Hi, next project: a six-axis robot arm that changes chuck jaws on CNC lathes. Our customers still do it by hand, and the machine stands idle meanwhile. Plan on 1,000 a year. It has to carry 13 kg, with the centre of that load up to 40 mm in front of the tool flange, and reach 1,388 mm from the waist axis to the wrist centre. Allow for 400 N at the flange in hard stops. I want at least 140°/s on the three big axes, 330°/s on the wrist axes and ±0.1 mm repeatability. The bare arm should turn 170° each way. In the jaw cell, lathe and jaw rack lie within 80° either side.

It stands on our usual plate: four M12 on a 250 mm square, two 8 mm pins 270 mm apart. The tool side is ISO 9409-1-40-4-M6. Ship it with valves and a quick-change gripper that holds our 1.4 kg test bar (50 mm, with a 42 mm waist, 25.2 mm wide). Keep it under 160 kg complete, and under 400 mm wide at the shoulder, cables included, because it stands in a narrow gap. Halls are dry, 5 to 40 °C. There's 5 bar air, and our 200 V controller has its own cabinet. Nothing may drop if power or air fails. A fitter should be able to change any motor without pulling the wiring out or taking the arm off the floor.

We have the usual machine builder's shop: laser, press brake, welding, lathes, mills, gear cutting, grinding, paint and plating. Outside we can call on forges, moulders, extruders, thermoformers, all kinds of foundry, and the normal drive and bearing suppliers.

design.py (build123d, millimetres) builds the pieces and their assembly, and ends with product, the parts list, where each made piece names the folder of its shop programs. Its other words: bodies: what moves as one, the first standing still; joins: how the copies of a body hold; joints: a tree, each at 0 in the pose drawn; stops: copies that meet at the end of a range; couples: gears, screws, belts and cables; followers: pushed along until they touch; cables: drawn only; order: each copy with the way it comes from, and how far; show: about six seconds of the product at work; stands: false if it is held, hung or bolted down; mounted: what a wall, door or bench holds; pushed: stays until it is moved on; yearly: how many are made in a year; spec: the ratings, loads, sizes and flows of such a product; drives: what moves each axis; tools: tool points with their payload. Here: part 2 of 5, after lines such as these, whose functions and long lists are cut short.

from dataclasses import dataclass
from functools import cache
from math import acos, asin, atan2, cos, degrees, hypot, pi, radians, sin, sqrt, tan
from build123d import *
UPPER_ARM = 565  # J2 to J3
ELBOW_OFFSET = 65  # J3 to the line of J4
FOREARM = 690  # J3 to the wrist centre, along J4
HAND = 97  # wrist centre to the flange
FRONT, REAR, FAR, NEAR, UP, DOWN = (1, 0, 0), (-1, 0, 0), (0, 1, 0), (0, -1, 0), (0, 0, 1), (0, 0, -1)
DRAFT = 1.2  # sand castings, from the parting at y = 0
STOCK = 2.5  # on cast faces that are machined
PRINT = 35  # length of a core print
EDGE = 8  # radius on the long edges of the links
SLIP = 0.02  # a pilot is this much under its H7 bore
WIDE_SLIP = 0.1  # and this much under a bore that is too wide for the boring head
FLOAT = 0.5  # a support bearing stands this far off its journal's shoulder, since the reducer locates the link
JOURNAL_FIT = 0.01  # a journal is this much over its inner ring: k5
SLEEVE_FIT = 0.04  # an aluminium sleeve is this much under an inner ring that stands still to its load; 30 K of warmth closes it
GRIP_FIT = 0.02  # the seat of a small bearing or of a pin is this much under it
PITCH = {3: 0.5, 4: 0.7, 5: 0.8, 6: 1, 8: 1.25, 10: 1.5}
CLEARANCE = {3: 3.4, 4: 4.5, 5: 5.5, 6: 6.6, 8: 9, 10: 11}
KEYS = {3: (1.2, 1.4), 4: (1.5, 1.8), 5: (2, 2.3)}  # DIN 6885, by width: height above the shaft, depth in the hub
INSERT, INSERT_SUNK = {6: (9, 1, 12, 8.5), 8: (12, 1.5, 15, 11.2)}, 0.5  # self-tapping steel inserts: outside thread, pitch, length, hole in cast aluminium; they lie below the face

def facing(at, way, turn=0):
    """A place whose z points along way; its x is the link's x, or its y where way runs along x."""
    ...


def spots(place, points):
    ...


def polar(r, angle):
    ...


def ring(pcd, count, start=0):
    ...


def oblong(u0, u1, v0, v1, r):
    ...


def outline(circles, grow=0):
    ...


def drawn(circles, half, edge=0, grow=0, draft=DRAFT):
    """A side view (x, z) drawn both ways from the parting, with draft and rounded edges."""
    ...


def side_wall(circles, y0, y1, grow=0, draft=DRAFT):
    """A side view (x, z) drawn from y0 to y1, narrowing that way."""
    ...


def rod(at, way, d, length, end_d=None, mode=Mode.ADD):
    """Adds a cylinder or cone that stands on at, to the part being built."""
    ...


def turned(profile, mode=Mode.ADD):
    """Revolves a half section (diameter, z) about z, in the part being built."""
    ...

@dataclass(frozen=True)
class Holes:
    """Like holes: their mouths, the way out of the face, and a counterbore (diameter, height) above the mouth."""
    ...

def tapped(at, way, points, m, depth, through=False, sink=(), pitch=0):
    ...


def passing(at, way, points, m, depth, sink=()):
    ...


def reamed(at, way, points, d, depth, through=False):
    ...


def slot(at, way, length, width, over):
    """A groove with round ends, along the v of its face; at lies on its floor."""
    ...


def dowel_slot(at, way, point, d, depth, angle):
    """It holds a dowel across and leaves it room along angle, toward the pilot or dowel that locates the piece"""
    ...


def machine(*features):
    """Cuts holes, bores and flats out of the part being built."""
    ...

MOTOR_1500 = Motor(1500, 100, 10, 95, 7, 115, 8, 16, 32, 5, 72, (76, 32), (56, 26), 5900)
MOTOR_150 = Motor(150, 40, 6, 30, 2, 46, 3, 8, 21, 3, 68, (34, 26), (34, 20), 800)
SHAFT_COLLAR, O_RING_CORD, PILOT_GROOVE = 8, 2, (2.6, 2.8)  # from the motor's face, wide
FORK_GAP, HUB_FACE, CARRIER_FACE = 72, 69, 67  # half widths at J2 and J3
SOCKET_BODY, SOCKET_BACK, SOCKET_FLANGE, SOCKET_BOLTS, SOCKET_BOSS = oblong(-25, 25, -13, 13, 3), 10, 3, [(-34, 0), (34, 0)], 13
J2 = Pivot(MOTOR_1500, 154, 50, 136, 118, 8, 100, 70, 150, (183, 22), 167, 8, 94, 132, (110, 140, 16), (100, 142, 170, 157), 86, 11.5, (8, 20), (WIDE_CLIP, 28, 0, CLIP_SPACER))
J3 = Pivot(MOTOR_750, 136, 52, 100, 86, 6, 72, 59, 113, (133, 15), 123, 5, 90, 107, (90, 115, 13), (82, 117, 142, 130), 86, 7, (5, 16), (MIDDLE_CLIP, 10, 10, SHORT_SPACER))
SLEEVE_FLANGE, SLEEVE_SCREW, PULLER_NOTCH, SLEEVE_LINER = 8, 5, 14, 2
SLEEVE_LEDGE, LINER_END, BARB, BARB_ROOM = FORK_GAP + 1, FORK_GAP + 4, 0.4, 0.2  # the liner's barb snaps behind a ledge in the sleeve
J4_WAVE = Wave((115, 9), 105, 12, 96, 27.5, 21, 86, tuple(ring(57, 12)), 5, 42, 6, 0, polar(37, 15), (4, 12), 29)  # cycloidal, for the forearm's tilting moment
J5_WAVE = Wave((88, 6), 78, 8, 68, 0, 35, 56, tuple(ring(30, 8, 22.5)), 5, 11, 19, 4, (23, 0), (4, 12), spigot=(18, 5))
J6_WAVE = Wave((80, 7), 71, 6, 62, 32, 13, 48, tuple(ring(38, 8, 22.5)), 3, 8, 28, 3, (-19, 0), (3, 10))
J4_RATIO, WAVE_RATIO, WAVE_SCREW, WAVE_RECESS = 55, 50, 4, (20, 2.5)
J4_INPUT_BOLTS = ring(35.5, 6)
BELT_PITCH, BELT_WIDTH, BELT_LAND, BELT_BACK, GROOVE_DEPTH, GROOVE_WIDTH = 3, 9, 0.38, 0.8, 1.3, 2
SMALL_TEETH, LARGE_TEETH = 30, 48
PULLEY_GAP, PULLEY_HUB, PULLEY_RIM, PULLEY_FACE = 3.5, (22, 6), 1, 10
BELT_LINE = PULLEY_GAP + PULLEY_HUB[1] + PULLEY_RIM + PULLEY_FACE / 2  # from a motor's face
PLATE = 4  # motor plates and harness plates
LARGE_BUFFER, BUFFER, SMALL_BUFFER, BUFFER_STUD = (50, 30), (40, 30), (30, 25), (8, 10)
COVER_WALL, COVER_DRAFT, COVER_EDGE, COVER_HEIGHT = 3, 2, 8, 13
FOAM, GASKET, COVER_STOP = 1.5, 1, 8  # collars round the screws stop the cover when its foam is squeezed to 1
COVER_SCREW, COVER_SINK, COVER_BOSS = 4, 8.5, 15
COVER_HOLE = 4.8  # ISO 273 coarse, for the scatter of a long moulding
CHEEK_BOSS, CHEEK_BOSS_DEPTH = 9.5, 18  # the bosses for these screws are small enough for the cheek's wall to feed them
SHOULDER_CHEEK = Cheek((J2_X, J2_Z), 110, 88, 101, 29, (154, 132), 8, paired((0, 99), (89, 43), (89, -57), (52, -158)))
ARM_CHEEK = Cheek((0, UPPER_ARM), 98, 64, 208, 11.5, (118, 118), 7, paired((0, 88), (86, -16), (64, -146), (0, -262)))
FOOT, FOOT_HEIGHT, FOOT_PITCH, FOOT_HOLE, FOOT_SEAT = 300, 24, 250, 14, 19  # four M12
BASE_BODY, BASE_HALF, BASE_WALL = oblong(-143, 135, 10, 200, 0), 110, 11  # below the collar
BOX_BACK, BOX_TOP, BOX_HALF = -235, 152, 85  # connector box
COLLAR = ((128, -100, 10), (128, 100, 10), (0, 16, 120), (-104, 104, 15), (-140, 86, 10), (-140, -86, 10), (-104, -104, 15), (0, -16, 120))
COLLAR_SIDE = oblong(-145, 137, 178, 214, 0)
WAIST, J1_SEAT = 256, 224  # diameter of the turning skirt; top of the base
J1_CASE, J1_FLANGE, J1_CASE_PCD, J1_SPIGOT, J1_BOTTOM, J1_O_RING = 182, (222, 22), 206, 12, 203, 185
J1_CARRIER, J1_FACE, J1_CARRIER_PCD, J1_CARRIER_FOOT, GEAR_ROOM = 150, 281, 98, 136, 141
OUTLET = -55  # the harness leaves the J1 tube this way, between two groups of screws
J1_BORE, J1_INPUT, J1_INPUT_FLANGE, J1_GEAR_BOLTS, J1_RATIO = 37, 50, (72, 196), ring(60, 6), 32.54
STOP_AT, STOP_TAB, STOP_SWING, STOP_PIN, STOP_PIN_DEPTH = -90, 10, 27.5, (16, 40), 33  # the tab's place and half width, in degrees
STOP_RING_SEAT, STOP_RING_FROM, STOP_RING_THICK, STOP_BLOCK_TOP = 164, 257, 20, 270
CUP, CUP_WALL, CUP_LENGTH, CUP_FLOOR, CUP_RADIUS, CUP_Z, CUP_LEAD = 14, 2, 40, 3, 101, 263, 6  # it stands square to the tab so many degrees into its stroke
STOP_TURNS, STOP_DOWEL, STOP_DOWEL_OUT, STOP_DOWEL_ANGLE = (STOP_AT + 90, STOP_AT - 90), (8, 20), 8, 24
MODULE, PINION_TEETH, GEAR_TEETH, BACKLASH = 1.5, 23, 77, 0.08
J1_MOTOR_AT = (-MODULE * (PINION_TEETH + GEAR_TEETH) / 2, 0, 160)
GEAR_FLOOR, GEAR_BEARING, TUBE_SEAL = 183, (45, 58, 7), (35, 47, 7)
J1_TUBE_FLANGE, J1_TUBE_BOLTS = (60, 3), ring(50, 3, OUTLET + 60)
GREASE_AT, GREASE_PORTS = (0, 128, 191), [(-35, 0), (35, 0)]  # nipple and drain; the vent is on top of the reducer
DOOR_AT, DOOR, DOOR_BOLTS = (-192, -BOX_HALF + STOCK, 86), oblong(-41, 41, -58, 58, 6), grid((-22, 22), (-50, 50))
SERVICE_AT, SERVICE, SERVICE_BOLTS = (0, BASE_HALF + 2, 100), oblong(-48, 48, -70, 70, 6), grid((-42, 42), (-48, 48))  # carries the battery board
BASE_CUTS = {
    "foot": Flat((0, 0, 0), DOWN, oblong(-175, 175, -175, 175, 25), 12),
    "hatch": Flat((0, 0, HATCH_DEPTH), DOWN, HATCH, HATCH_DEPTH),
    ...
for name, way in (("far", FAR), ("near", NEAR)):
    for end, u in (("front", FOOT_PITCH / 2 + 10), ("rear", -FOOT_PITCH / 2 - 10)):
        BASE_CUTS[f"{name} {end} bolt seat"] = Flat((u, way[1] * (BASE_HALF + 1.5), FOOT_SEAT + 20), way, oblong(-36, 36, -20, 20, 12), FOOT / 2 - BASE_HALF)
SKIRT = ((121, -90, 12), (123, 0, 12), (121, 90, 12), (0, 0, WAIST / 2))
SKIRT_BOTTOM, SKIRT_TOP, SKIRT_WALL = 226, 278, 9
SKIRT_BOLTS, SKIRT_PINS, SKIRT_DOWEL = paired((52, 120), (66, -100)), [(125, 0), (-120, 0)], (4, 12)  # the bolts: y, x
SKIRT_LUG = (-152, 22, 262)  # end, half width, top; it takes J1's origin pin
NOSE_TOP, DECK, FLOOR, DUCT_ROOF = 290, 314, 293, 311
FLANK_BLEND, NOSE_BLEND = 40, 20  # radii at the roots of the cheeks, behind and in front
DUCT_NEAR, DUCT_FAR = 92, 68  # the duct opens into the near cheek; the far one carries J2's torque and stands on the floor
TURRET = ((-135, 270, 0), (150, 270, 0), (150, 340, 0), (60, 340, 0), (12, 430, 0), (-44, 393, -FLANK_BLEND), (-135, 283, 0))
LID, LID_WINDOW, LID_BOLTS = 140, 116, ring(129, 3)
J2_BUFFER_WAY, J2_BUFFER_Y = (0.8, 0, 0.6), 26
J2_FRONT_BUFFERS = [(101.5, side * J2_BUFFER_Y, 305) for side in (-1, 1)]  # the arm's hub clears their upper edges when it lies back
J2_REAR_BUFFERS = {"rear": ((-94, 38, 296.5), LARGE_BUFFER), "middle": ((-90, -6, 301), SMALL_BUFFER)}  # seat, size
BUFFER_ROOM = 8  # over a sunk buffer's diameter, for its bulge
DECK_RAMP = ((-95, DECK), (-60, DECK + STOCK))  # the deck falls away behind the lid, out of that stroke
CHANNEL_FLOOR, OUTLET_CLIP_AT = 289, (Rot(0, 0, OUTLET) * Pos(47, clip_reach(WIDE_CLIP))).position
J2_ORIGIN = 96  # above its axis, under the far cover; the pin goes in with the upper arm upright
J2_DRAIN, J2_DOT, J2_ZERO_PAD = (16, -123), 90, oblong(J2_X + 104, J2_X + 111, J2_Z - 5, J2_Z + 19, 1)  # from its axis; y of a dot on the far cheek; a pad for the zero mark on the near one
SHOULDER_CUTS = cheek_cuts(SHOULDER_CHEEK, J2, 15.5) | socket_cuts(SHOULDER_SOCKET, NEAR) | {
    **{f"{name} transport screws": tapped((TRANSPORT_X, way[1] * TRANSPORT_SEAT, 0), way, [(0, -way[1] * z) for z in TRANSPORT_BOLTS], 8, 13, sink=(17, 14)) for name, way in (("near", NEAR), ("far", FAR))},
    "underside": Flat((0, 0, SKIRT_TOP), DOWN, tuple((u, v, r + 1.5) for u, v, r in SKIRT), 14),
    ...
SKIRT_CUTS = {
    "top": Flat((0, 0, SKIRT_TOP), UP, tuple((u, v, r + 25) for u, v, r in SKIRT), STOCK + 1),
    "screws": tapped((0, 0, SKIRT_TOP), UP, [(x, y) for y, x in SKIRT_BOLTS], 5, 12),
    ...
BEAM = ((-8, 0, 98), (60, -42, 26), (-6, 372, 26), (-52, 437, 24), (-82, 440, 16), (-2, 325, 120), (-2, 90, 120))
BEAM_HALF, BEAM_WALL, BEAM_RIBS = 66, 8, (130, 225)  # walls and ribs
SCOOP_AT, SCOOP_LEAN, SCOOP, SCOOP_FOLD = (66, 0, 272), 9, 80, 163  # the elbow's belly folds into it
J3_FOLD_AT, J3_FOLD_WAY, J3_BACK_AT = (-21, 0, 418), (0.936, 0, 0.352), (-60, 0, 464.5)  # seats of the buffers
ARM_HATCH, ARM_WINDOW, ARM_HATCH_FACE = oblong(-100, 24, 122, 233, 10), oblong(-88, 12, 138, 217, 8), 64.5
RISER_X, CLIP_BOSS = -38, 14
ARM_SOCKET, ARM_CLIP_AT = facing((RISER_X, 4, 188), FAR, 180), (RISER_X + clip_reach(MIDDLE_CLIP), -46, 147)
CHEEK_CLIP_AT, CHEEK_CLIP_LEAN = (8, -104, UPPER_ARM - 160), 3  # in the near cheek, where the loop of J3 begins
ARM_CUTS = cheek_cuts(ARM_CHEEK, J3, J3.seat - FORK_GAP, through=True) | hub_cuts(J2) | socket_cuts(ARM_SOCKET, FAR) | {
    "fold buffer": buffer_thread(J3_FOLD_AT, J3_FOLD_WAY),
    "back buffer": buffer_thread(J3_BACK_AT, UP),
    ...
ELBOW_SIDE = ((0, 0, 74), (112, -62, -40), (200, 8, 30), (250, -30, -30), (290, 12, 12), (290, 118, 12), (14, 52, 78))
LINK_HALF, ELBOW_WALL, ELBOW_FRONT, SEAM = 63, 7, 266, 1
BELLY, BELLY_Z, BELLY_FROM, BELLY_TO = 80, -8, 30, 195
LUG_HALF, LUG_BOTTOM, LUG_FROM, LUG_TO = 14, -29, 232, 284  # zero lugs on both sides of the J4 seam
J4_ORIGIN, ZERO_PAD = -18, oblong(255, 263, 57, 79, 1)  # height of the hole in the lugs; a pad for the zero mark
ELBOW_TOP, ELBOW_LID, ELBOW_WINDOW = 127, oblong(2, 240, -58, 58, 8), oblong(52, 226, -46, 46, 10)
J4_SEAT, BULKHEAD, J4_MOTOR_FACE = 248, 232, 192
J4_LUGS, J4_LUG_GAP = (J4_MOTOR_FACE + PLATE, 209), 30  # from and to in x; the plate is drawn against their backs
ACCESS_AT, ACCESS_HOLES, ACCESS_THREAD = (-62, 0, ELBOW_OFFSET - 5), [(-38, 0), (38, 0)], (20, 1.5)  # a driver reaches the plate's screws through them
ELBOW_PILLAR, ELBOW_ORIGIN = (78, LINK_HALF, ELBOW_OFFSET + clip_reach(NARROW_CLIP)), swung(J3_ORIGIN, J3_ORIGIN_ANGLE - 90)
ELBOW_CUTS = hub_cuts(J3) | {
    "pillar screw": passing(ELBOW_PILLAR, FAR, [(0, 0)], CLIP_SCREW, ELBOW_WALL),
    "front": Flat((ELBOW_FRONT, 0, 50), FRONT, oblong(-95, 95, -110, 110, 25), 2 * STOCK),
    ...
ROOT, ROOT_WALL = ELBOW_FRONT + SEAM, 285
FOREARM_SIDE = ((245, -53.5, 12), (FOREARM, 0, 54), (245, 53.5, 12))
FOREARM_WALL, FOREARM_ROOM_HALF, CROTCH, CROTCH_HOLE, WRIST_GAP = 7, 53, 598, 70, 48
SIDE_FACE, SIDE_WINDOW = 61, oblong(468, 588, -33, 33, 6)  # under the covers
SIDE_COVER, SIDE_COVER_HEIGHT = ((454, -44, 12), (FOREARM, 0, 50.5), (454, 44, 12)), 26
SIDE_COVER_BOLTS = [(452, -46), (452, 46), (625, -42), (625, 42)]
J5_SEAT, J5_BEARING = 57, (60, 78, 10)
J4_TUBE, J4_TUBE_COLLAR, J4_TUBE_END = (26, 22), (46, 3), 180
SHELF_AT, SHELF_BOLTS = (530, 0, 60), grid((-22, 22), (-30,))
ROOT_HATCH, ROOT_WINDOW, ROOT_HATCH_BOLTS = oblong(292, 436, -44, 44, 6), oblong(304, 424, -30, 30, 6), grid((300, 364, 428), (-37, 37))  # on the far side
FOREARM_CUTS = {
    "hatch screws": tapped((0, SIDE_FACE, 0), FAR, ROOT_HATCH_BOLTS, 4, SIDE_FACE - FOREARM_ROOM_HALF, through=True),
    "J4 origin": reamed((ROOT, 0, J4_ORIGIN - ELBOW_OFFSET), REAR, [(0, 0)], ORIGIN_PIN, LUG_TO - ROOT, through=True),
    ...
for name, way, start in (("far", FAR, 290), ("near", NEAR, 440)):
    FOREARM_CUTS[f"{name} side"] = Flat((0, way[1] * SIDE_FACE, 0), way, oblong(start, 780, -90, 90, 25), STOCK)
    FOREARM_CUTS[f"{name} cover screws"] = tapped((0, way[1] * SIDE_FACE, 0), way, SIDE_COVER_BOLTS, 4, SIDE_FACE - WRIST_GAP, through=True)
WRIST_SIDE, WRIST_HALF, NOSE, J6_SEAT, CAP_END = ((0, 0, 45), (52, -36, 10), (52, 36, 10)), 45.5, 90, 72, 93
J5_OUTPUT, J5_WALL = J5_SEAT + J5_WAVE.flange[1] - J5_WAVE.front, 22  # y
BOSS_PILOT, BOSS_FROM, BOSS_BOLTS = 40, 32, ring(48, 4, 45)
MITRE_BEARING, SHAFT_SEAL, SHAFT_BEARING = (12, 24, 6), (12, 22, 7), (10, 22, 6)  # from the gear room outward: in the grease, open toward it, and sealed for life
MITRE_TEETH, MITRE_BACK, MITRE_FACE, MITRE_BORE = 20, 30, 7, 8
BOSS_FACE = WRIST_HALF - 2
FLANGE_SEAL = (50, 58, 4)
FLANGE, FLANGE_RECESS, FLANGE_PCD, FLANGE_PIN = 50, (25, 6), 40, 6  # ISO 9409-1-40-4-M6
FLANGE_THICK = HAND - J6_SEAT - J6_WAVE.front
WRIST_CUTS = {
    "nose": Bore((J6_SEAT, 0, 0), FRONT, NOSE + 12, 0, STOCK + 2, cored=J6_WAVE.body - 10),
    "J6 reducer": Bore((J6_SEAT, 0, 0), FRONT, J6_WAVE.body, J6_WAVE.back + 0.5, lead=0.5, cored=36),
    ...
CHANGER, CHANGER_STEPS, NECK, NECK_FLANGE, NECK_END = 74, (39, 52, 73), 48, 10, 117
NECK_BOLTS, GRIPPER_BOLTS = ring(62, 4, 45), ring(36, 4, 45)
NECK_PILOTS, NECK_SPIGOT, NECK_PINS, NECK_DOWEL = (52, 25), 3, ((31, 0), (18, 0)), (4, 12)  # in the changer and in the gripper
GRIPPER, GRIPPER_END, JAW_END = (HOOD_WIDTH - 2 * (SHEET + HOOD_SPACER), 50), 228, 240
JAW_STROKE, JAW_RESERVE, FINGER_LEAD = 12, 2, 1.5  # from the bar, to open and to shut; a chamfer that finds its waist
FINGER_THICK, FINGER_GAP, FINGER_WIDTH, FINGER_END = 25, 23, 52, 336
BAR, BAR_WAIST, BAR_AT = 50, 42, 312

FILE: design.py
# ================================================================ castings: outside, core, then machining
@cache
def base_outside():
    with BuildPart() as body:
        add(drawn(oblong(-FOOT / 2, FOOT / 2, -2 * STOCK, FOOT_HEIGHT, 0), FOOT / 2))
        fillet([e for e in body.edges().filter_by(Axis.Z, tolerance=2) if abs(e.center().Y) > 1], 15)
        with BuildPart() as column:
            add(drawn(BASE_BODY, BASE_HALF))
            fillet([e for e in column.edges().filter_by(Axis.Z, tolerance=2) if abs(e.center().Y) > 1], 25)
        with BuildPart():  # collar
            extrude(outline(COLLAR), amount=J1_SEAT)
            add(drawn(COLLAR_SIDE, FOOT / 2), mode=Mode.INTERSECT)
        with BuildPart():  # ring under the skirt
            turned([(0, 200), (WAIST + 12, 200), (WAIST + 12, 211), (WAIST + 3, 214), (WAIST, 219), (WAIST, J1_SEAT + 3 * STOCK), (0, J1_SEAT + 3 * STOCK)])
            add(drawn(oblong(-FOOT, FOOT, 190, J1_SEAT + 2 * STOCK, 0), FOOT / 2), mode=Mode.INTERSECT)
        add(drawn(oblong(BOX_BACK - 1.5 * STOCK, -120, 16, BOX_TOP, 5), BOX_HALF, 2))
        add(side_wall(tuple((u, v + SERVICE_AT[2], r) for u, v, r in SERVICE), BASE_HALF - 1, SERVICE_AT[1] + STOCK))
        for side in (1, -1):  # gussets
            for x in (-60, 60):
                root, tip = outline(oblong(x - 7, x + 7, 10, 100, 0)), outline(oblong(x - 5, x + 5, 13, 25, 0))
                loft([Plane.XZ.offset(side * (BASE_HALF - 2)) * root, Plane.XZ.offset(side * 140) * tip])
    return body.part


@cache
def base_core():
    motor_x, _, motor_z = J1_MOTOR_AT
    with BuildPart() as core:
        with BuildPart() as room:
            extrude(Plane.XY.offset(20) * outline(oblong(-132, 124, -BASE_HALF + BASE_WALL, BASE_HALF - BASE_WALL, 16)), amount=182)
            fillet(room.edges().filter_by(Plane.XY), 5)
            rod((0, 0, GEAR_FLOOR - 12), UP, GEAR_ROOM + 25, 40, mode=Mode.SUBTRACT)  # wall of the gear room
            extrude(Plane.XY.offset(motor_z - STOCK) * outline(((0, 0, 31), (motor_x + 27, 27, 25), (motor_x - 27, 27, 25), (motor_x - 27, -27, 25), (motor_x + 27, -27, 25))), amount=60, mode=Mode.SUBTRACT)
            for x, _ in GREASE_PORTS:
                rod((x, 50, GREASE_AT[2] + 2), FAR, 23, 55, 25, mode=Mode.SUBTRACT)
        rod((0, 0, GEAR_FLOOR), UP, GEAR_ROOM, J1_SEAT - GEAR_FLOOR)
        rod((0, 0, J1_SEAT - J1_SPIGOT - 1 + STOCK), UP, J1_CASE - 2 * STOCK, J1_SPIGOT + PRINT)
        rod((motor_x, 0, 150), UP, 44, J1_BOTTOM - 151)  # room for the pinion
        rod((0, 0, 150), UP, 40, 40)
        add(drawn(oblong(-138, 98, -PRINT, 36, 5), 78))  # bottom opening
        add(drawn(oblong(BOX_BACK + 13, -125, 26, BOX_TOP - 9, 5), BOX_HALF - 11, 4, draft=0))
        add(drawn(oblong(BOX_BACK - PRINT, BOX_BACK + 20, 41, 131, 5), 64))
        add(side_wall(oblong(DOOR_AT[0] - 30, DOOR_AT[0] + 30, 43, 129, 5), -65, -BOX_HALF - 20))
        add(side_wall(oblong(-36, 36, SERVICE_AT[2] - 59, SERVICE_AT[2] + 59, 5), BASE_HALF - BASE_WALL - 2, BASE_HALF + 25))
    return core.part


def make_base():
    with BuildPart() as base:
        add(base_outside())
        add(base_core(), mode=Mode.SUBTRACT)
        machine(*BASE_CUTS.values())
    return base.part


@cache
def skirt_casting():
    height, (end, half, top) = SKIRT_TOP + STOCK - SKIRT_BOTTOM, SKIRT_LUG
    floor = Plane.XY.offset(SKIRT_BOTTOM)
    with BuildPart() as skirt:
        extrude(floor * outline(SKIRT), amount=height, taper=DRAFT)
        with BuildPart(mode=Mode.SUBTRACT):
            extrude(Plane(floor.offset(height).origin, z_dir=DOWN, x_dir=FRONT) * outline(SKIRT, -SKIRT_WALL + 1), amount=height, taper=DRAFT)
        for y, x in SKIRT_BOLTS:
            inward = 1 if x > 0 else 0.98  # the rear bosses stay within the round wall
            rod((inward * x, inward * y, SKIRT_BOTTOM), UP, 20, height, 17)
        for x, y in SKIRT_PINS:
            rod((x, y, SKIRT_BOTTOM), UP, 14.5, height, 12)
        with BuildPart() as lug:
            extrude(floor * outline(oblong(end, -WAIST / 2 + 7, -half, half, 3)), amount=top - SKIRT_BOTTOM, taper=DRAFT)
            fillet(lug.faces().sort_by(Axis.Z)[-1].edges(), 2)
    return skirt.part


def make_skirt():
    with BuildPart() as skirt:
        add(skirt_casting())
        machine(*SKIRT_CUTS.values())
    return skirt.part


def cheek_outside(cheek, side, start=FORK_GAP):
    more = (FORK_GAP - start) * tan(radians(DRAFT))
    return side_wall(cheek.circles, side * start, side * (cheek.rim(side) + STOCK), more)


def cheek_core(cheek, pivot, side):
    """The room in a cheek, open toward its cover, with the cored bore of its axis."""
    (x, z), way = cheek.centre, FAR if side > 0 else NEAR
    seat, bore, pad = (pivot.seat, pivot.case, pivot.flange[0]) if side > 0 else (pivot.sleeve_seat, pivot.sleeve[1], pivot.sleeve[2])
    floor, end = FORK_GAP + cheek.wall, cheek.rim(side) + STOCK
    with BuildPart() as core:
        add(side_wall(cheek.circles, side * floor, side * (end + PRINT / 2), -cheek.wall))
        fillet(core.faces().sort_by(Axis.Y)[0 if side > 0 else -1].edges(), 3)
        rod((x, side * FORK_GAP, z), way, pad + 1, seat + STOCK - FORK_GAP, mode=Mode.SUBTRACT)
        for screw in cheek.screws:
            u, v = cheek.point(*screw)
            rod((u, side * (cheek.rim(side) - CHEEK_BOSS_DEPTH), v), way, CHEEK_BOSS, CHEEK_BOSS_DEPTH + PRINT, CHEEK_BOSS + 2, mode=Mode.SUBTRACT)
        rod((x, side * FORK_GAP, z), way, bore - 2 * STOCK, seat + 2 * STOCK - FORK_GAP)
    return core.part


def socket_bosses(cuts, root):
    """Leaves them standing in the core being built, from a wall at y = root."""
    holes = cuts["socket screws"]
    for x, y, z in holes.at:
        rod((x, root, z), holes.way, SOCKET_BOSS + 2.5, abs(y - root) + STOCK, SOCKET_BOSS, mode=Mode.SUBTRACT)


@cache
def shoulder_gap():
    """The room between the cheeks, which a core forms."""
    with BuildPart() as gap:
        with BuildSketch(Plane.XZ):
            Polygon(*DECK_RAMP, (90, DECK + STOCK), (112, NOSE_TOP + 2), (146, NOSE_TOP + 2), (146, 262), (200, 262), (270, 400), (270, 590), (-20, 590), align=None)
        extrude(amount=FORK_GAP, both=True, taper=DRAFT)
        beside_nose = gap.edges().filter_by(Axis.X).filter_by_position(Axis.Z, NOSE_TOP + 3, NOSE_TOP + 4)
        fillet(beside_nose, NOSE_BLEND)
        for at in J2_FRONT_BUFFERS:  # their seats
            rod(at, tuple(-v for v in J2_BUFFER_WAY), BUFFER[0] + 2, 10, mode=Mode.SUBTRACT)
            rod(at, J2_BUFFER_WAY, BUFFER[0] + 2, 12, BUFFER[0] + 6)
    return gap.part


@cache
def shoulder_outside():
    with BuildPart() as body:
        extrude(Plane.XY.offset(250) * outline(SKIRT, -1), amount=200)
        add(drawn(TURRET, WAIST / 2 + 5), mode=Mode.INTERSECT)
        add([cheek_outside(SHOULDER_CHEEK, side) for side in (1, -1)])
        add(side_wall(J2_ZERO_PAD, -FORK_GAP, -FORK_GAP - 30))  # it runs on to the fork's gap
        add(shoulder_gap(), mode=Mode.SUBTRACT)
    return body.part


@cache
def shoulder_core():
    with BuildPart() as core:
        with BuildSketch(Plane.XZ.offset(-DUCT_FAR)):
            Polygon((-80, FLOOR + STOCK), (99, FLOOR + STOCK), (88, DECK - 7), (-72, DECK - 7), align=None)
        extrude(amount=DUCT_FAR + DUCT_NEAR)
        rod((0, 0, FLOOR), UP, WAIST - 20, 30, mode=Mode.INTERSECT)
        for (x, y, _), (d, _) in J2_REAR_BUFFERS.values():
            rod((x, y, FLOOR), UP, d + BUFFER_ROOM + 10, 30, mode=Mode.SUBTRACT)
        for at in J2_FRONT_BUFFERS:
            rod(at, tuple(-v for v in J2_BUFFER_WAY), 26, 21, 18, mode=Mode.SUBTRACT)
        for channel in (oblong(10, 105, -14, 14, 5), oblong(39, 55, 0, 25, 2)):  # for the harness and for its clip
            extrude(Pos(0, 0, CHANNEL_FLOOR) * Rot(0, 0, OUTLET) * outline(channel), amount=DUCT_ROOF - CHANNEL_FLOOR)
        add([cheek_core(SHOULDER_CHEEK, J2, side) for side in (1, -1)])
        socket_bosses(SHOULDER_CUTS, -FORK_GAP)
        rod((0, 0, DECK - 10), UP, LID_WINDOW, 14)
        rod((0, 0, 270 - PRINT), UP, 30, PRINT + 30)
    return core.part


def make_shoulder():
    with BuildPart() as shoulder:
        add(shoulder_outside())
        add(shoulder_core(), mode=Mode.SUBTRACT)
        machine(*SHOULDER_CUTS.values())
    return shoulder.part


def hub_bosses(pivot):
    for way in (FAR, NEAR):
        rod((0, way[1] * 50, 0), way, pivot.boss, HUB_FACE + STOCK - 50, pivot.boss - 1)


def hub_core(pivot):
    """Leaves the walls of a hub standing in the core being built, and cores its two bores."""
    near_wall = HUB_FACE - pivot.bearing[2] - 7
    pad = max(pivot.opening - 2, pivot.carrier_pcd + 2 * INSERT[pivot.carrier_screw][0])  # it seats the motor and surrounds the inserts
    rod((0, pivot.wall - STOCK, 0), FAR, pad, 20, pad + 12, mode=Mode.SUBTRACT)
    rod((0, -near_wall, 0), NEAR, pivot.boss - 2, 20, pivot.boss + 4, mode=Mode.SUBTRACT)
    for way, d in ((FAR, pivot.motor.pilot - 2 * STOCK), (NEAR, pivot.opening - 2 * STOCK)):
        rod((0, way[1] * 40, 0), way, d, HUB_FACE - 40 + PRINT, d - 3)


def capsule(place, d, length):
    with BuildPart() as body:
        with BuildSketch(Plane.XZ):
            with BuildLine():
                RadiusArc((0, -d / 2), (d / 2, 0), -d / 2)
                Polyline((d / 2, 0), (d / 2, length), (0, length), (0, -d / 2))
            make_face()
        revolve(axis=Axis.Z)
    return place * body.part


def scoop(grow=0):
    """Its upper edge is cut back to where the belly would come with the buffer fully pressed."""
    return [capsule(Pos(SCOOP_AT) * Rot(0, -SCOOP_LEAN, 0), SCOOP + 2 * grow, 170), Pos(0, 0, UPPER_ARM) * Rot(0, SCOOP_FOLD - 90, 0) * belly(grow - 0.5)]


def buffer_bosses(grow=0):
    """Leaves the metal under the J3 buffers standing in the core being built."""
    rod(J3_FOLD_AT, J3_FOLD_WAY, SMALL_BUFFER[0] + 20 + grow, 20, SMALL_BUFFER[0] + 24 + grow, mode=Mode.SUBTRACT)
    rod(J3_FOLD_AT, tuple(-w for w in J3_FOLD_WAY), SMALL_BUFFER[0] + 20 + grow, 20 + grow, 22 + grow, mode=Mode.SUBTRACT)
    rod(J3_BACK_AT, DOWN, SMALL_BUFFER[0] + grow, 20 + grow, 22 + grow, mode=Mode.SUBTRACT)


@cache
def arm_outside():
    with BuildPart() as body:
        add([cheek_outside(ARM_CHEEK, side, 50) for side in (1, -1)])
        with BuildPart(mode=Mode.SUBTRACT):  # the fork: the cheeks keep their necks only on the beam
            with Locations((0, 0, UPPER_ARM - 90)):
                Box(300, 2 * FORK_GAP, 420)
            add(drawn(BEAM, FORK_GAP + 1, grow=-1.5), mode=Mode.SUBTRACT)
        add(drawn(BEAM, BEAM_HALF, EDGE))
        add(scoop(), mode=Mode.SUBTRACT)
        rod(J3_BACK_AT, DOWN, SMALL_BUFFER[0] + 2, 14, SMALL_BUFFER[0] + 6)
        rod(J3_FOLD_AT, J3_FOLD_WAY, SMALL_BUFFER[0] + 2, 30, SMALL_BUFFER[0] + 8, mode=Mode.SUBTRACT)
        hub_bosses(J2)
    return body.part


@cache
def arm_core():
    with BuildPart() as core:
        add(drawn(BEAM, BEAM_HALF - BEAM_WALL, 4, -BEAM_WALL))
        add(scoop(BEAM_WALL), mode=Mode.SUBTRACT)
        for height in BEAM_RIBS:
            with BuildPart(mode=Mode.SUBTRACT):
                with Locations((0, 0, height)):
                    Box(300, 150, 7)
                add(drawn(BEAM, BEAM_HALF - BEAM_WALL - 12, grow=-BEAM_WALL - 14, draft=0), mode=Mode.SUBTRACT)
        buffer_bosses()
        add(side_wall(((0, J2_ORIGIN, 9), (0, J2.boss / 2, 9)), BEAM_HALF, J2.wall, draft=5), mode=Mode.SUBTRACT)  # the origin pin's boss runs on to the hub, which feeds it
        socket_bosses(ARM_CUTS, -BEAM_HALF)
        rod(ARM_CLIP_AT, NEAR, CLIP_BOSS, 15, CLIP_BOSS + 1, mode=Mode.SUBTRACT)
        add(side_wall(ARM_WINDOW, BEAM_HALF - BEAM_WALL - 2, BEAM_HALF + 20, 0.5))
        hub_core(J2)
        add([cheek_core(ARM_CHEEK, J3, side) for side in (1, -1)])
        rod(CHEEK_CLIP_AT, FAR, CLIP_BOSS, 28, CLIP_BOSS + 1.5, mode=Mode.SUBTRACT)
        with BuildPart():  # from the beam into both cheeks
            add(drawn(BEAM, FORK_GAP + 12, grow=-BEAM_WALL - 3, draft=0))
            add(drawn(ARM_CHEEK.circles, FORK_GAP + 13, grow=-ARM_CHEEK.wall - 3, draft=0), mode=Mode.INTERSECT)
            add(scoop(BEAM_WALL + 1), mode=Mode.SUBTRACT)
            buffer_bosses(1)
    return core.part


def make_upper_arm():
    with BuildPart() as arm:
        add(arm_outside())
        add(arm_core(), mode=Mode.SUBTRACT)
        machine(*ARM_CUTS.values())
    return arm.part


def belly(grow=0):
    return capsule(facing((BELLY_TO, 0, BELLY_Z), REAR), BELLY + 2 * grow, BELLY_TO - BELLY_FROM)


@cache
def elbow_outside():
    with BuildPart() as body:
        add(drawn(ELBOW_SIDE, LINK_HALF, EDGE))
        add(belly())
        add(drawn(oblong(LUG_FROM, 300, LUG_BOTTOM, 20, 12), LUG_HALF, 10))
        add(drawn(oblong(-100, ELBOW_FRONT + 1.5 * STOCK, -100, 150, 0), 80), mode=Mode.INTERSECT)
        add(side_wall(ZERO_PAD, 1 - LINK_HALF, -LINK_HALF - 1))
        hub_bosses(J3)
    return body.part


@cache
def elbow_core():
    with BuildPart() as core:
        add(drawn(ELBOW_SIDE, LINK_HALF - ELBOW_WALL, 3, -ELBOW_WALL))
        add(belly(-6))
        add(drawn(oblong(-100, BULKHEAD, -100, ELBOW_TOP - 10, 4), 80, draft=0), mode=Mode.INTERSECT)
        hub_core(J3)
        for side in (1, -1):  # lugs for the J4 motor plate, with pads to be faced
            with Locations((J4_LUGS[1], side * (J4_LUG_GAP + 15), ACCESS_AT[2])):
                Box(J4_LUGS[1] - J4_LUGS[0] - 1.5, 30, 30, align=(Align.MAX, Align.CENTER, Align.CENTER), mode=Mode.SUBTRACT)
            with Locations((J4_LUGS[0], side * (J4_LUG_GAP + 7), ACCESS_AT[2])):
                Box(2 * STOCK, 14, 22, mode=Mode.SUBTRACT)
        for y, _ in ACCESS_HOLES:
            rod((ACCESS_AT[0] - 4, y, ACCESS_AT[2]), FRONT, 32, 14, 30, mode=Mode.SUBTRACT)
        rod((ELBOW_ORIGIN[0], LINK_HALF, ELBOW_ORIGIN[2]), NEAR, 12, 15, 11, mode=Mode.SUBTRACT)
        rod((BULKHEAD - 5, 0, ELBOW_OFFSET), FRONT, J4_WAVE.body - 2 * STOCK, ELBOW_FRONT - BULKHEAD + PRINT + 5)
        rod((J4_SEAT + STOCK, 0, ELBOW_OFFSET), FRONT, J4_WAVE.flange[0] - 2 * STOCK, ELBOW_FRONT - J4_SEAT + PRINT)
        with BuildPart():  # top opening
            extrude(Plane.XY.offset(ELBOW_TOP - 14) * outline(ELBOW_WINDOW), amount=PRINT + 14)
            add(drawn(oblong(ELBOW_WINDOW[2][0] - 9.5, ELBOW_WINDOW[0][0] + 9.5, 100, ELBOW_TOP + PRINT - 2, 0), 60), mode=Mode.INTERSECT)
    return core.part


def make_elbow_housing():
    with BuildPart() as elbow:
        add(elbow_outside())
        add(elbow_core(), mode=Mode.SUBTRACT)
        machine(*ELBOW_CUTS.values())
    return elbow.part


@cache
def forearm_gap():
    """The room between the wrist cheeks, which the core forms."""
    with BuildPart() as gap:
        add(drawn(oblong(CROTCH - 5, FOREARM + 85, -85, 85, 0), WRIST_GAP))
        with BuildPart(mode=Mode.INTERSECT):
            extrude(Plane.XY.offset(-100) * outline(oblong(CROTCH, FOREARM + 100, -WRIST_GAP, WRIST_GAP, 4)), amount=200)
    return gap.part


@cache
def forearm_outside():
    with BuildPart() as body:
        add(drawn(FOREARM_SIDE, LINK_HALF, EDGE))
        add(drawn(oblong(240, LUG_TO, LUG_BOTTOM - ELBOW_OFFSET, -40, 12), LUG_HALF, 10))
        add(drawn(oblong(ROOT - 1.5 * STOCK, 800, -120, 100, 0), 80), mode=Mode.INTERSECT)
        add(drawn(oblong(SHELF_AT[0] - 34, SHELF_AT[0] + 34, 40, SHELF_AT[2] + STOCK, 3), 45, 2))  # pad for the valve shelf
        add(forearm_gap(), mode=Mode.SUBTRACT)
    return body.part

@cache
def forearm_core():
    with BuildPart() as core:
        add(drawn(FOREARM_SIDE, FOREARM_ROOM_HALF, 3, -FOREARM_WALL))
        add(drawn(oblong(ROOT_WALL - 1, CROTCH - 8, -100, 100, 0), 80, draft=0), mode=Mode.INTERSECT)
        rod((ROOT_WALL - 2, 0, 0), FRONT, 66.5, STOCK + 2, mode=Mode.SUBTRACT)
        rod((ROOT - PRINT, 0, 0), FRONT, 35, PRINT + 30)
        rod((CROTCH - 12, 0, 0), FRONT, CROTCH_HOLE, 14)
        add(side_wall(ROOT_WINDOW, 45, LINK_HALF + 20, 0.5))
        for side, way in ((1, FAR), (-1, NEAR)):
            add(side_wall(SIDE_WINDOW, side * 45, side * (LINK_HALF + 20), 0.5))
            rod((FOREARM, side * (WRIST_GAP - 1), 0), way, J5_WAVE.body - 2 * STOCK + 1, 35, J5_WAVE.body - 2 * STOCK - 1)
    return core.part


def make_forearm():
    with BuildPart() as forearm:
        add(forearm_outside())
        add(forearm_core(), mode=Mode.SUBTRACT)
        machine(*FOREARM_CUTS.values())
    return forearm.part


@cache
def wrist_outside():
    with BuildPart() as body:
        add(drawn(WRIST_SIDE, WRIST_HALF, 5))
        rod((40, 0, 0), FRONT, NOSE - 2, J6_SEAT - 40 + 2 * STOCK, NOSE)
        add(drawn(oblong(-60, J6_SEAT + STOCK + 1, -60, 60, 0), 60), mode=Mode.INTERSECT)
        rod((0, WRIST_HALF, 0), NEAR, J5_WAVE.body - 2, WRIST_HALF - J5_OUTPUT - 2 - STOCK, J5_WAVE.body - 4, mode=Mode.SUBTRACT)
    return body.part


@cache
def wrist_core():
    with BuildPart() as core:
        rod((J6_SEAT - J6_WAVE.back + STOCK, 0, 0), FRONT, J6_WAVE.body - 2 * STOCK, J6_WAVE.back + PRINT)
        with BuildPart() as room:
            rod((0, J5_WALL - STOCK, 0), NEAR, NOSE - 17, J5_WALL - STOCK + BOSS_FROM - 1)
            fillet(room.edges().filter_by(GeomType.CIRCLE), 4)
        rod((0, 0, 0), FRONT, 40, 50)
        rod((0, 0, 0), NEAR, 35, WRIST_HALF + PRINT / 2, 32)
    return core.part


def make_wrist_housing():
    with BuildPart() as wrist:
        add(wrist_outside())
        add(wrist_core(), mode=Mode.SUBTRACT)
        machine(*WRIST_CUTS.values())
    return wrist.part


# ================================================================ moulded covers and their gaskets
def cover_outside(circles, height):
    with BuildPart() as body:
        extrude(outline(circles), amount=height, taper=COVER_DRAFT)
        fillet(body.faces().sort_by(Axis.Z)[-1].edges(), COVER_EDGE)
    return body.part


def cover_room(circles, height, screws):
    with BuildPart() as room:
        extrude(outline(circles, -COVER_WALL), amount=height - COVER_WALL, taper=COVER_DRAFT)
        fillet(room.faces().sort_by(Axis.Z)[-1].edges(), COVER_EDGE - COVER_WALL)
        for u, v in screws:
            rod((u, v, 0), UP, COVER_BOSS, height, COVER_BOSS + height / 15, mode=Mode.SUBTRACT)
    return room.part


def cover_stops(screws, stop):
    return [Solid.make_cone(COVER_STOP / 2 - 0.05, COVER_STOP / 2, stop).moved(Pos(u, v, -stop)) for u, v in screws if stop]


def cover_pins(height, screws, stop):
    """Counterbores and screw holes."""
    with BuildPart() as pins:
        for u, v in screws:
            rod((u, v, -stop), UP, COVER_HOLE, COVER_WALL + stop, COVER_HOLE + 0.1)
            rod((u, v, COVER_WALL), UP, COVER_SINK, height, COVER_SINK + height / 25)
    return pins.part


def cover(circles, height, screws, stop):
    with BuildPart() as shell:
        add([cover_outside(circles, height), *cover_stops(screws, stop)])
        add(cover_room(circles, height, screws), mode=Mode.SUBTRACT)
        add(cover_pins(height, screws, stop), mode=Mode.SUBTRACT)
    return shell.part


SHOULDER_COVER = (SHOULDER_CHEEK.cover, COVER_HEIGHT, SHOULDER_CHEEK.screws, GASKET)
ARM_COVER = (ARM_CHEEK.cover, COVER_HEIGHT, ARM_CHEEK.screws, GASKET)
FOREARM_COVER = (SIDE_COVER, SIDE_COVER_HEIGHT, SIDE_COVER_BOLTS, 0)


def make_shoulder_cover():
    return cover(*SHOULDER_COVER)


def make_arm_cover():
    return cover(*ARM_COVER)


def make_forearm_cover():
    return cover(*FOREARM_COVER)


def gasket(cheek):
    """As cut; the cover squeezes it by a third."""
    with BuildPart() as sheet:
        with BuildSketch() as flat:
            add(outline(cheek.cover, -0.4))
            with BuildSketch(mode=Mode.SUBTRACT):
                add(outline(cheek.cover, -cheek.wall + 1))
                with Locations(*cheek.screws):
                    Circle(7, mode=Mode.SUBTRACT)
            with Locations(*cheek.screws):
                Circle(COVER_STOP / 2, mode=Mode.SUBTRACT)
        extrude(amount=FOAM)
    return sheet.part


def make_shoulder_gasket():
    return gasket(SHOULDER_CHEEK)


def make_arm_gasket():
    return gasket(ARM_CHEEK)


# ================================================================ turned pieces, about z
def lathe_part(outside, inside=(), *features):
    """Both lists run from the bottom to the top as (diameter, z)."""
    with BuildPart() as part:
        turned([*outside, *(reversed(inside) if inside else [(0, outside[-1][1]), (0, outside[0][1])])])
        machine(*features)
    return part.part


def steps(*sections, ends=0.5):
    """(diameter, from, to) one above the other, with a chamfer at both ends; ends < 0 for a bore. A gap between two is a cone, and (diameter, z) is its edge."""
    points = [(d, z) for d, *heights in sections for z in heights]
    (d0, z0), (d1, z1), c = points[0], points[-1], abs(ends)
    return [(d0 - 2 * ends, z0), (d0, z0 + c), *points[1:-1], (d1, z1 - c), (d1 - 2 * ends, z1)]


def sleeve_sizes(pivot):
    """z runs outward from the middle of the joint."""
    (bore, pilot, flange, _), seat, width = pivot.sleeve, pivot.sleeve_seat, pivot.bearing[2]
    journal, start, shoulder, end = pivot.bearing[0] - SLEEVE_FIT, HUB_FACE - width - 1, HUB_FACE + FLOAT, seat + SLEEVE_FLANGE
    outside = [(journal - 1.6, start), (journal, start + 0.8), (journal, shoulder), (journal + 7, shoulder), (journal + 7, FORK_GAP), (pilot - 1.6, FORK_GAP),
               (pilot - WIDE_SLIP, FORK_GAP + 0.8), (pilot - WIDE_SLIP, seat), (flange, seat), (flange, end - 0.5), (flange - 1, end)]
    inside = [(bore + 3, start), (bore, start + 1.5), (bore, SLEEVE_LEDGE), (bore + 2, SLEEVE_LEDGE), (pilot - 14, end)]
    jacks = tapped((0, 0, end), UP, ring(pivot.sleeve[3], 2), SLEEVE_SCREW, SLEEVE_FLANGE, through=True)  # two of its screws push it out by these
    return outside, inside, passing((0, 0, end), UP, pivot.sleeve_bolts, SLEEVE_SCREW, SLEEVE_FLANGE), jacks


def liner_sizes(pivot):
    """It is pressed into the sleeve from the inner end, and keeps the harness off the metal. Its barb holds it when cold loosens the fit."""
    _, ((_, start), (bore, _), *_), *_ = sleeve_sizes(pivot)
    back, catch = start - SLEEVE_LINER, SLEEVE_LEDGE + BARB_ROOM
    outside = [(bore + 5.4, back), (bore + 6, back + 0.3), (bore + 6, start), (bore + 0.1, start), (bore + 0.1, catch),
               (bore + 2 * BARB, catch), (bore + 2 * BARB, catch + 0.5), (bore - 0.4, LINER_END)]
    return outside, steps((bore - 2 * SLEEVE_LINER, back, LINER_END), ends=-1)


def make_j2_liner():
    return lathe_part(*liner_sizes(J2))


def make_j3_liner():
    return lathe_part(*liner_sizes(J3))


def make_j2_sleeve():
    return lathe_part(*sleeve_sizes(J2))


def make_j3_sleeve():
    return lathe_part(*sleeve_sizes(J3))


TUBE_FROM, TUBE_TO, TUBE_BORE, LINER_BORE = 152, J1_FACE + J1_TUBE_FLANGE[1], 31, 27
TUBE_TAPER = (32, 4)  # DIN 3760: its end opens the seal's lip at 20 degrees
J1_TUBE = ([(TUBE_TAPER[0], TUBE_FROM), (TUBE_SEAL[0], TUBE_FROM + TUBE_TAPER[1]), *steps((TUBE_SEAL[0], TUBE_FROM, J1_FACE), (J1_TUBE_FLANGE[0], J1_FACE, TUBE_TO))[2:]],
           [(TUBE_BORE, TUBE_FROM), *steps((TUBE_BORE, TUBE_FROM, TUBE_TO), ends=-0.5)[2:]], passing((0, 0, TUBE_TO), UP, J1_TUBE_BOLTS, 4, J1_TUBE_FLANGE[1]))
J1_LINER = (steps((TUBE_BORE - 0.6, TUBE_FROM - 3, TUBE_TO - 20.5), (TUBE_BORE + 0.08, TUBE_TO - 20, TUBE_TO), (40, TUBE_TO, TUBE_TO + 3), ends=0.3),
            [(LINER_BORE + 2, TUBE_FROM - 3), (LINER_BORE, TUBE_FROM), (LINER_BORE, TUBE_TO - 3), (LINER_BORE + 3, TUBE_TO + 0.5), (LINER_BORE + 9, TUBE_TO + 3)])
COLLAR_AT = J4_SEAT + J4_WAVE.front
J4_LINER = (steps((J4_TUBE[0], J4_TUBE_END, COLLAR_AT), (J4_TUBE_COLLAR[0] - 0.1, COLLAR_AT, COLLAR_AT + J4_TUBE_COLLAR[1])), steps((J4_TUBE[1], J4_TUBE_END, COLLAR_AT + J4_TUBE_COLLAR[1]), ends=-1))


def make_j1_tube():
    return lathe_part(*J1_TUBE)


def make_j1_liner():
    return lathe_part(*J1_LINER)


def make_j4_tube():
    return lathe_part(*J4_LINER)


def tooth_gaps(teeth):
    """The gaps of an involute spur gear of 20 degrees, with a tooth on +x. The flanks are hobbed and hardened, and not honed afterwards"""
    pitch_r, involute = MODULE * teeth / 2, lambda a: tan(a) - a
    base_r, root_r, tip_r = pitch_r * cos(radians(20)), pitch_r - 1.25 * MODULE, pitch_r + MODULE + 0.3
    half = lambda r: degrees(pi / (2 * teeth) + BACKLASH / (2 * pitch_r) - involute(radians(20)) + involute(acos(min(base_r / r, 1))))
    low = max(root_r, base_r)
    with BuildSketch() as gap:
        with BuildLine():
            for side in (1, -1):
                ThreePointArc(*[polar(r, side * half(r)) for r in (low, pitch_r, tip_r)])
                if low > root_r:
                    Line(polar(root_r, side * half(low)), polar(low, side * half(low)))
            for r in (root_r, tip_r):
                Line(polar(r, half(r)), polar(r, -half(r)))
        make_face()
    return [Rot(0, 0, 360 * (k + 0.5) / teeth) * gap.sketch.face() for k in range(teeth)]


GEAR_FROM, GEAR_TO, PINION_FROM, PINION_TO = 186, 198, J1_MOTOR_AT[2] + SHAFT_COLLAR, 199
PINION_SEAT = J1_MOTOR_AT[2] + MOTOR_1500.shaft_length + 0.3
GEAR_JOURNAL = GEAR_BEARING[0] + JOURNAL_FIT
CENTRE_GEAR = (steps((GEAR_JOURNAL, GEAR_FLOOR - GEAR_BEARING[2], GEAR_FLOOR), (GEAR_BEARING[0] + 4, GEAR_FLOOR, GEAR_FROM), (MODULE * (GEAR_TEETH + 2), GEAR_FROM, GEAR_TO), ends=0.3),
               steps((38, GEAR_FLOOR - GEAR_BEARING[2], J1_INPUT_FLANGE[1]), (J1_INPUT_FLANGE[0], J1_INPUT_FLANGE[1], GEAR_TO), ends=-0.3),
               passing((0, 0, GEAR_FROM + 5.5), DOWN, J1_GEAR_BOLTS, 5, J1_INPUT_FLANGE[1] - GEAR_FROM - 5.5, sink=(9.5, 6)))
PINION = (steps((28, PINION_FROM, GEAR_FROM - 1), (MODULE * (PINION_TEETH + 2), GEAR_FROM - 1, PINION_TO), ends=0.3),
          steps((MOTOR_1500.shaft, PINION_FROM, PINION_SEAT), (22, PINION_SEAT, PINION_TO), ends=-0.3))


def make_centre_gear():
    with BuildPart() as gear:
        add(lathe_part(*CENTRE_GEAR))
        extrude([Pos(0, 0, GEAR_FROM) * gap for gap in tooth_gaps(GEAR_TEETH)], amount=GEAR_TO - GEAR_FROM, dir=UP, mode=Mode.SUBTRACT)
    return gear.part


def keyway(bore, key, z0, z1):
    with Locations((0, 0, z0)):
        Box(bore / 2 + KEYS[key][1], key, z1 - z0, align=(Align.MIN, Align.CENTER, Align.MIN), mode=Mode.SUBTRACT)


def fitted_key(shaft, key, z0, z1):
    """The key that a bought shaft comes with."""
    with Locations((0, 0, z0)):
        Box(shaft / 2 + KEYS[key][0], key - 0.01, z1 - z0, align=(Align.MIN, Align.CENTER, Align.MIN))


def make_pinion():
    with BuildPart() as pinion:
        add(lathe_part(*PINION))
        extrude([Pos(0, 0, GEAR_FROM - 1) * gap for gap in tooth_gaps(PINION_TEETH)], amount=PINION_TO - GEAR_FROM + 1, dir=UP, mode=Mode.SUBTRACT)
        keyway(MOTOR_1500.shaft, MOTOR_1500.key, PINION_FROM, PINION_TO)
    return pinion.part


def pitch_radius(teeth):
    return teeth * BELT_PITCH / (2 * pi)


def belt_grooves(teeth, z0, z1):
    tip = pitch_radius(teeth) - BELT_LAND
    with BuildSketch(Plane.XY.offset(z0)) as grooves:
        with PolarLocations(tip - GROOVE_DEPTH + 2, teeth):
            SlotOverall(4, GROOVE_WIDTH)
    extrude(grooves.sketch, amount=z1 - z0, mode=Mode.SUBTRACT)


J4_INPUT_END = J4_SEAT - J4_WAVE.back - J4_WAVE.shaft_length
HOLLOW_FROM = J4_MOTOR_FACE + BELT_LINE - PULLEY_FACE / 2
HOLLOW_TO = HOLLOW_FROM + PULLEY_FACE
HOLLOW_PULLEY = (steps((round(2 * (pitch_radius(LARGE_TEETH) - BELT_LAND), 2), HOLLOW_FROM, HOLLOW_TO), (52, HOLLOW_TO, J4_INPUT_END + 3), ends=0.3),
                 steps((J4_WAVE.bore, HOLLOW_FROM, J4_INPUT_END), (J4_WAVE.shaft, J4_INPUT_END, J4_INPUT_END + 3), ends=-0.3),
                 passing((0, 0, HOLLOW_FROM), DOWN, J4_INPUT_BOLTS, 3, J4_INPUT_END - HOLLOW_FROM))


def make_hollow_pulley():
    with BuildPart() as pulley:
        add(lathe_part(*HOLLOW_PULLEY))
        belt_grooves(LARGE_TEETH, HOLLOW_FROM, HOLLOW_TO)
    return pulley.part


BOSS_JOURNAL, BOSS_SEAT = J5_BEARING[0] + JOURNAL_FIT, 53  # z runs outward from the wrist centre
OUTER_BEARING, SEAL_FROM = SIDE_FACE - SHAFT_BEARING[2] - 1, BOSS_FROM + MITRE_BEARING[2] + 1
SEAL_TO = SEAL_FROM + SHAFT_SEAL[2]
WRIST_BOSS = ([(BOSS_PILOT - 1, BOSS_FROM), (BOSS_PILOT - SLIP, BOSS_FROM + 0.5), (BOSS_PILOT - SLIP, BOSS_FACE), *steps((BOSS_JOURNAL, BOSS_FACE, SIDE_FACE - 1))],
              steps((MITRE_BEARING[1] - GRIP_FIT / 2, BOSS_FROM, SEAL_FROM - 1), (SHAFT_SEAL[1] + 0.6, SEAL_FROM - 1), (SHAFT_SEAL[1], SEAL_FROM, SEAL_TO), (19, SEAL_TO, OUTER_BEARING),
                    (SHAFT_BEARING[1] - GRIP_FIT / 2, OUTER_BEARING, SIDE_FACE - 1), ends=-0.3),
              passing((0, 0, BOSS_SEAT), UP, BOSS_BOLTS, 4, BOSS_SEAT - BOSS_FACE, sink=(7.5, 8)))
PULLEY_AT, SHAFT_FROM, CIRCLIP = SIDE_FACE + PULLEY_GAP, 12, (9.6, 1.1)  # DIN 471 for 10
# The seal's track is hardened and ground, a little under the bearing's seat so that the ring passes it, and has the taper of DIN 3760
MITRE_SEAT, SEAL_TRACK, OUTER_SEAT, TRACK_END = MITRE_BEARING[0] + JOURNAL_FIT, SHAFT_SEAL[0] - 0.05, SHAFT_BEARING[0] + JOURNAL_FIT, SEAL_TO + 2
BEVEL_SHAFT = steps((MITRE_BORE - SLIP, SHAFT_FROM, MITRE_BACK), (15, MITRE_BACK, BOSS_FROM), (MITRE_SEAT, BOSS_FROM, SEAL_FROM), (SEAL_TRACK, SEAL_FROM + 0.5, TRACK_END),
                    (OUTER_SEAT, TRACK_END + 2.7, PULLEY_AT), (MITRE_BORE - SLIP, PULLEY_AT, SIDE_FACE + MOTOR_150.shaft_length))
SHAFT_B, SHAFT_H, SHAFT_L, SHAFT_CHAMFER = 3, 3, 10, 0.2  # its keys, DIN 6885 A, as wide as those on the 8 mm shafts of motor and reducer
SHAFT_KEYWAYS = [slot((MITRE_BORE / 2 + KEYS[SHAFT_B][0] - SHAFT_H, 0, z), FRONT, SHAFT_L, SHAFT_B, 2) for z in (MITRE_BACK - 6.5, PULLEY_AT + 5.5)]


def make_wrist_boss():
    return lathe_part(*WRIST_BOSS)


def make_bevel_shaft():
    with BuildPart() as shaft:
        add(lathe_part(BEVEL_SHAFT))
        groove_at = SIDE_FACE - 1
        turned([(CIRCLIP[0], groove_at), (12, groove_at), (12, groove_at + CIRCLIP[1]), (CIRCLIP[0], groove_at + CIRCLIP[1])], Mode.SUBTRACT)
        machine(*SHAFT_KEYWAYS)
    return shaft.part


J6_FACE, CAP_SEAT = J6_SEAT + J6_WAVE.front, 88
WRIST_CAP = ([(NOSE - 0.6, J6_SEAT + 0.2), (NOSE, J6_SEAT + 0.5), (NOSE - 4, CAP_END - 1), (NOSE - 6, CAP_END)],
             steps((J6_WAVE.flange[0] + 0.1, J6_SEAT + 0.2, J6_SEAT + J6_WAVE.flange[1]), (J6_WAVE.body + 0.5, J6_SEAT + J6_WAVE.flange[1], J6_FACE - 2), (FLANGE + 3, J6_FACE - 2, CAP_END - FLANGE_SEAL[2]),
                   (FLANGE_SEAL[1], CAP_END - FLANGE_SEAL[2], CAP_END), ends=-0.4),
             passing((0, 0, CAP_SEAT), UP, J6_WAVE.bolts, WAVE_SCREW, CAP_SEAT - J6_SEAT - J6_WAVE.flange[1], sink=(7.5, 6)))
FLANGE_TAPER = (46.4, 4)  # DIN 3760: it opens the seal's lip at 24 degrees
TOOL_THREADS = tapped((0, 0, HAND), UP, ring(FLANGE_PCD, 4, 45), 6, 10.5)
FLANGE_SCREWS = passing((0, 0, HAND - 5), UP, J6_WAVE.output_bolts, 3, FLANGE_THICK - 5, sink=(6, 5.5))
TOOL_FLANGE = (steps((WAVE_RECESS[0] - SLIP, J6_FACE - 2, J6_FACE), (FLANGE_TAPER[0], J6_FACE), (FLANGE - SLIP, J6_FACE + FLANGE_TAPER[1], HAND)),
               [(0, J6_FACE - 2), (0, HAND - FLANGE_RECESS[1]), (FLANGE_RECESS[0], HAND - FLANGE_RECESS[1]), (FLANGE_RECESS[0], HAND - 0.5), (FLANGE_RECESS[0] + 1, HAND)],
               TOOL_THREADS, FLANGE_SCREWS, reamed((0, 0, HAND), UP, [(FLANGE_PCD / 2, 0)], FLANGE_PIN, 7),
               reamed((0, 0, HAND), UP, [J6_WAVE.pin], J6_WAVE.dowel[0] - GRIP_FIT, FLANGE_THICK, through=True))
NECK_FROM = CHANGER_STEPS[2]
TOOL_NECK = (steps((NECK_PILOTS[0] - SLIP, NECK_FROM - NECK_SPIGOT, NECK_FROM), (CHANGER, NECK_FROM, NECK_FROM + NECK_FLANGE), (NECK, NECK_FROM + NECK_FLANGE, NECK_END), (NECK_PILOTS[1] - SLIP, NECK_END, NECK_END + NECK_SPIGOT)),
             steps((20, NECK_FROM - NECK_SPIGOT, NECK_END + NECK_SPIGOT), ends=-0.5), passing((0, 0, NECK_FROM + 4.5), UP, NECK_BOLTS, 5, 4.5, sink=(9.5, 6)), tapped((0, 0, NECK_END), UP, GRIPPER_BOLTS, 5, 16),
             reamed((0, 0, NECK_FROM), DOWN, NECK_PINS[:1], NECK_DOWEL[0] - GRIP_FIT, NECK_DOWEL[1] / 2), reamed((0, 0, NECK_END), UP, NECK_PINS[1:], NECK_DOWEL[0] - GRIP_FIT, NECK_DOWEL[1] / 2))
GRIP = FINGER_THICK / 2 + 0.1
TEST_BAR = (steps((BAR, -60, -GRIP)) + [(BAR_WAIST, -GRIP), (BAR_WAIST, GRIP)] + steps((BAR, GRIP, 38), ends=1), [(0, -60), (0, 34), (34, 34), (36, 38)])


def make_wrist_cap():
    return lathe_part(*WRIST_CAP)


def make_tool_flange():
    return lathe_part(*TOOL_FLANGE)


def make_tool_neck():
    return lathe_part(*TOOL_NECK)


def make_test_bar():
    return lathe_part(*TEST_BAR)


FINGER = ((FINGER_GAP + 2, JAW_END + 2, 2), (FINGER_WIDTH - 2, JAW_END + 2, 2), (FINGER_WIDTH - 34, FINGER_END - 34, 34), (14, FINGER_END - 2, 2),
          (0, BAR_AT, -BAR_WAIST / 2), (14, BAR_AT - 22, 2), (FINGER_GAP - 10, BAR_AT - 37, -10))
FINGER_BOLTS = [(JAW_END + 8, 0), (JAW_END + 21, 0)]
FINGER_SCREWS = Holes(tuple((FINGER_GAP + 12, v, 0) for v, _ in FINGER_BOLTS), FRONT, CLEARANCE[5], 12, sink=(9.5, FINGER_WIDTH - FINGER_GAP - 11.5))


def make_finger():
    with BuildPart() as finger:
        extrude(outline(FINGER), amount=FINGER_THICK / 2, both=True)
        chamfer(finger.edges().filter_by(Plane.XY), FINGER_LEAD)
        machine(FINGER_SCREWS)
    return finger.part


STOP_FOOT, STOP_GRIP = J1_SEAT + J1_FLANGE[1], 15
STOP_BLOCK_HEIGHT, CUP_ANGLE = STOP_BLOCK_TOP - STOP_FOOT, 90 - STOP_SWING - STOP_TAB - CUP_LEAD  # from the block's middle to where a cup touches its circle
CUP_SEAT = CUP_LENGTH - (CUP_RADIUS - CUP / 2) * tan(radians(CUP_LEAD))  # from there to the block's end


def stop_corner(r, side, radius=1.5):
    return (*polar(r, side * (CUP_ANGLE - degrees(asin((CUP_SEAT + radius) / r)))), radius)


STOP_BLOCK = (stop_corner(111.1, -1), (0, 0, 112.5), stop_corner(111.1, 1), stop_corner(94.5, 1), (0, 0, -92.9), stop_corner(94.5, -1))
STOP_HOLE = reamed((0, 0, 0), DOWN, [polar(J1_CASE_PCD / 2, -STOP_DOWEL_ANGLE)], STOP_DOWEL[0] + SLIP, STOP_DOWEL_OUT + 1)
STOP_SLOT = dowel_slot((0, 0, 0), DOWN, polar(J1_CASE_PCD / 2, STOP_DOWEL_ANGLE), STOP_DOWEL[0], STOP_DOWEL_OUT + 1, 90)
CUP_THREADS = [Holes(spots(Rot(0, 0, side * CUP_ANGLE) * Pos(0, 0, CUP_Z - STOP_FOOT), [(CUP_RADIUS, -side * CUP_SEAT)]), (*polar(1, side * (CUP_ANGLE + 90)), 0), 4, 8.5, PITCH[4], False) for side in (-1, 1)]
STOP_CUP = (steps((CUP, 0, CUP_LENGTH), ends=0.3), [(CLEARANCE[4], 0), (CLEARANCE[4], CUP_FLOOR), (CUP - 2 * CUP_WALL, CUP_FLOOR), (CUP - 2 * CUP_WALL, CUP_LENGTH)])
STOP_SCREWS = passing((0, 0, STOP_GRIP), UP, [polar(J1_CASE_PCD / 2, angle) for angle in (-15, 15)], 8, STOP_GRIP, sink=(14, STOP_BLOCK_HEIGHT - STOP_GRIP + 0.5))


def make_stop_block():
    """About J1; it stands with a hole and a slot on two dowels in the reducer's flange, under two of its screws, and takes a cup on either end"""
    with BuildPart() as block:
        extrude(outline(STOP_BLOCK), amount=STOP_BLOCK_HEIGHT)
        machine(STOP_SCREWS, STOP_HOLE, STOP_SLOT, *CUP_THREADS)
    return block.part


def make_stop_cup():
    return lathe_part(*STOP_CUP)


# ================================================================ sheet pieces
@dataclass(frozen=True)
class Blank:
    """A flat piece on z = 0: round cut-outs (u, v, diameter), slots (u, v, width, length, angle) and tapped holes."""
    circles: tuple
    thickness: float
    holes: tuple = ()
    slots: tuple = ()
    taps: tuple = ()


def sized(points, d):
    return tuple((u, v, d) for u, v in points)


def plate(blank):
    with BuildPart() as sheet:
        with BuildSketch():
            add(outline(blank.circles))
            for u, v, d in blank.holes:
                with Locations((u, v)):
                    Circle(d / 2, mode=Mode.SUBTRACT)
            for u, v, width, length, angle in blank.slots:
                with Locations((u, v)):
                    SlotOverall(length, width, rotation=angle, mode=Mode.SUBTRACT)
        extrude(amount=blank.thickness)
        machine(*blank.taps)
    return sheet.part


def through(points, m, thickness):
    return tapped((0, 0, thickness), UP, points, m, thickness, through=True)


def shrunk(circles, by):
    return tuple((u, v, r - by) for u, v, r in circles)


def motor_plate(motor, circles, bolts, angle, length=8):
    """Its slots take up the belt."""
    return Blank(circles, PLATE, ((0, 0, motor.pilot + 0.2),), tuple((u, v, CLEARANCE[4], length, angle) for u, v in bolts), (through(motor.bolts, motor.screw, PLATE),))
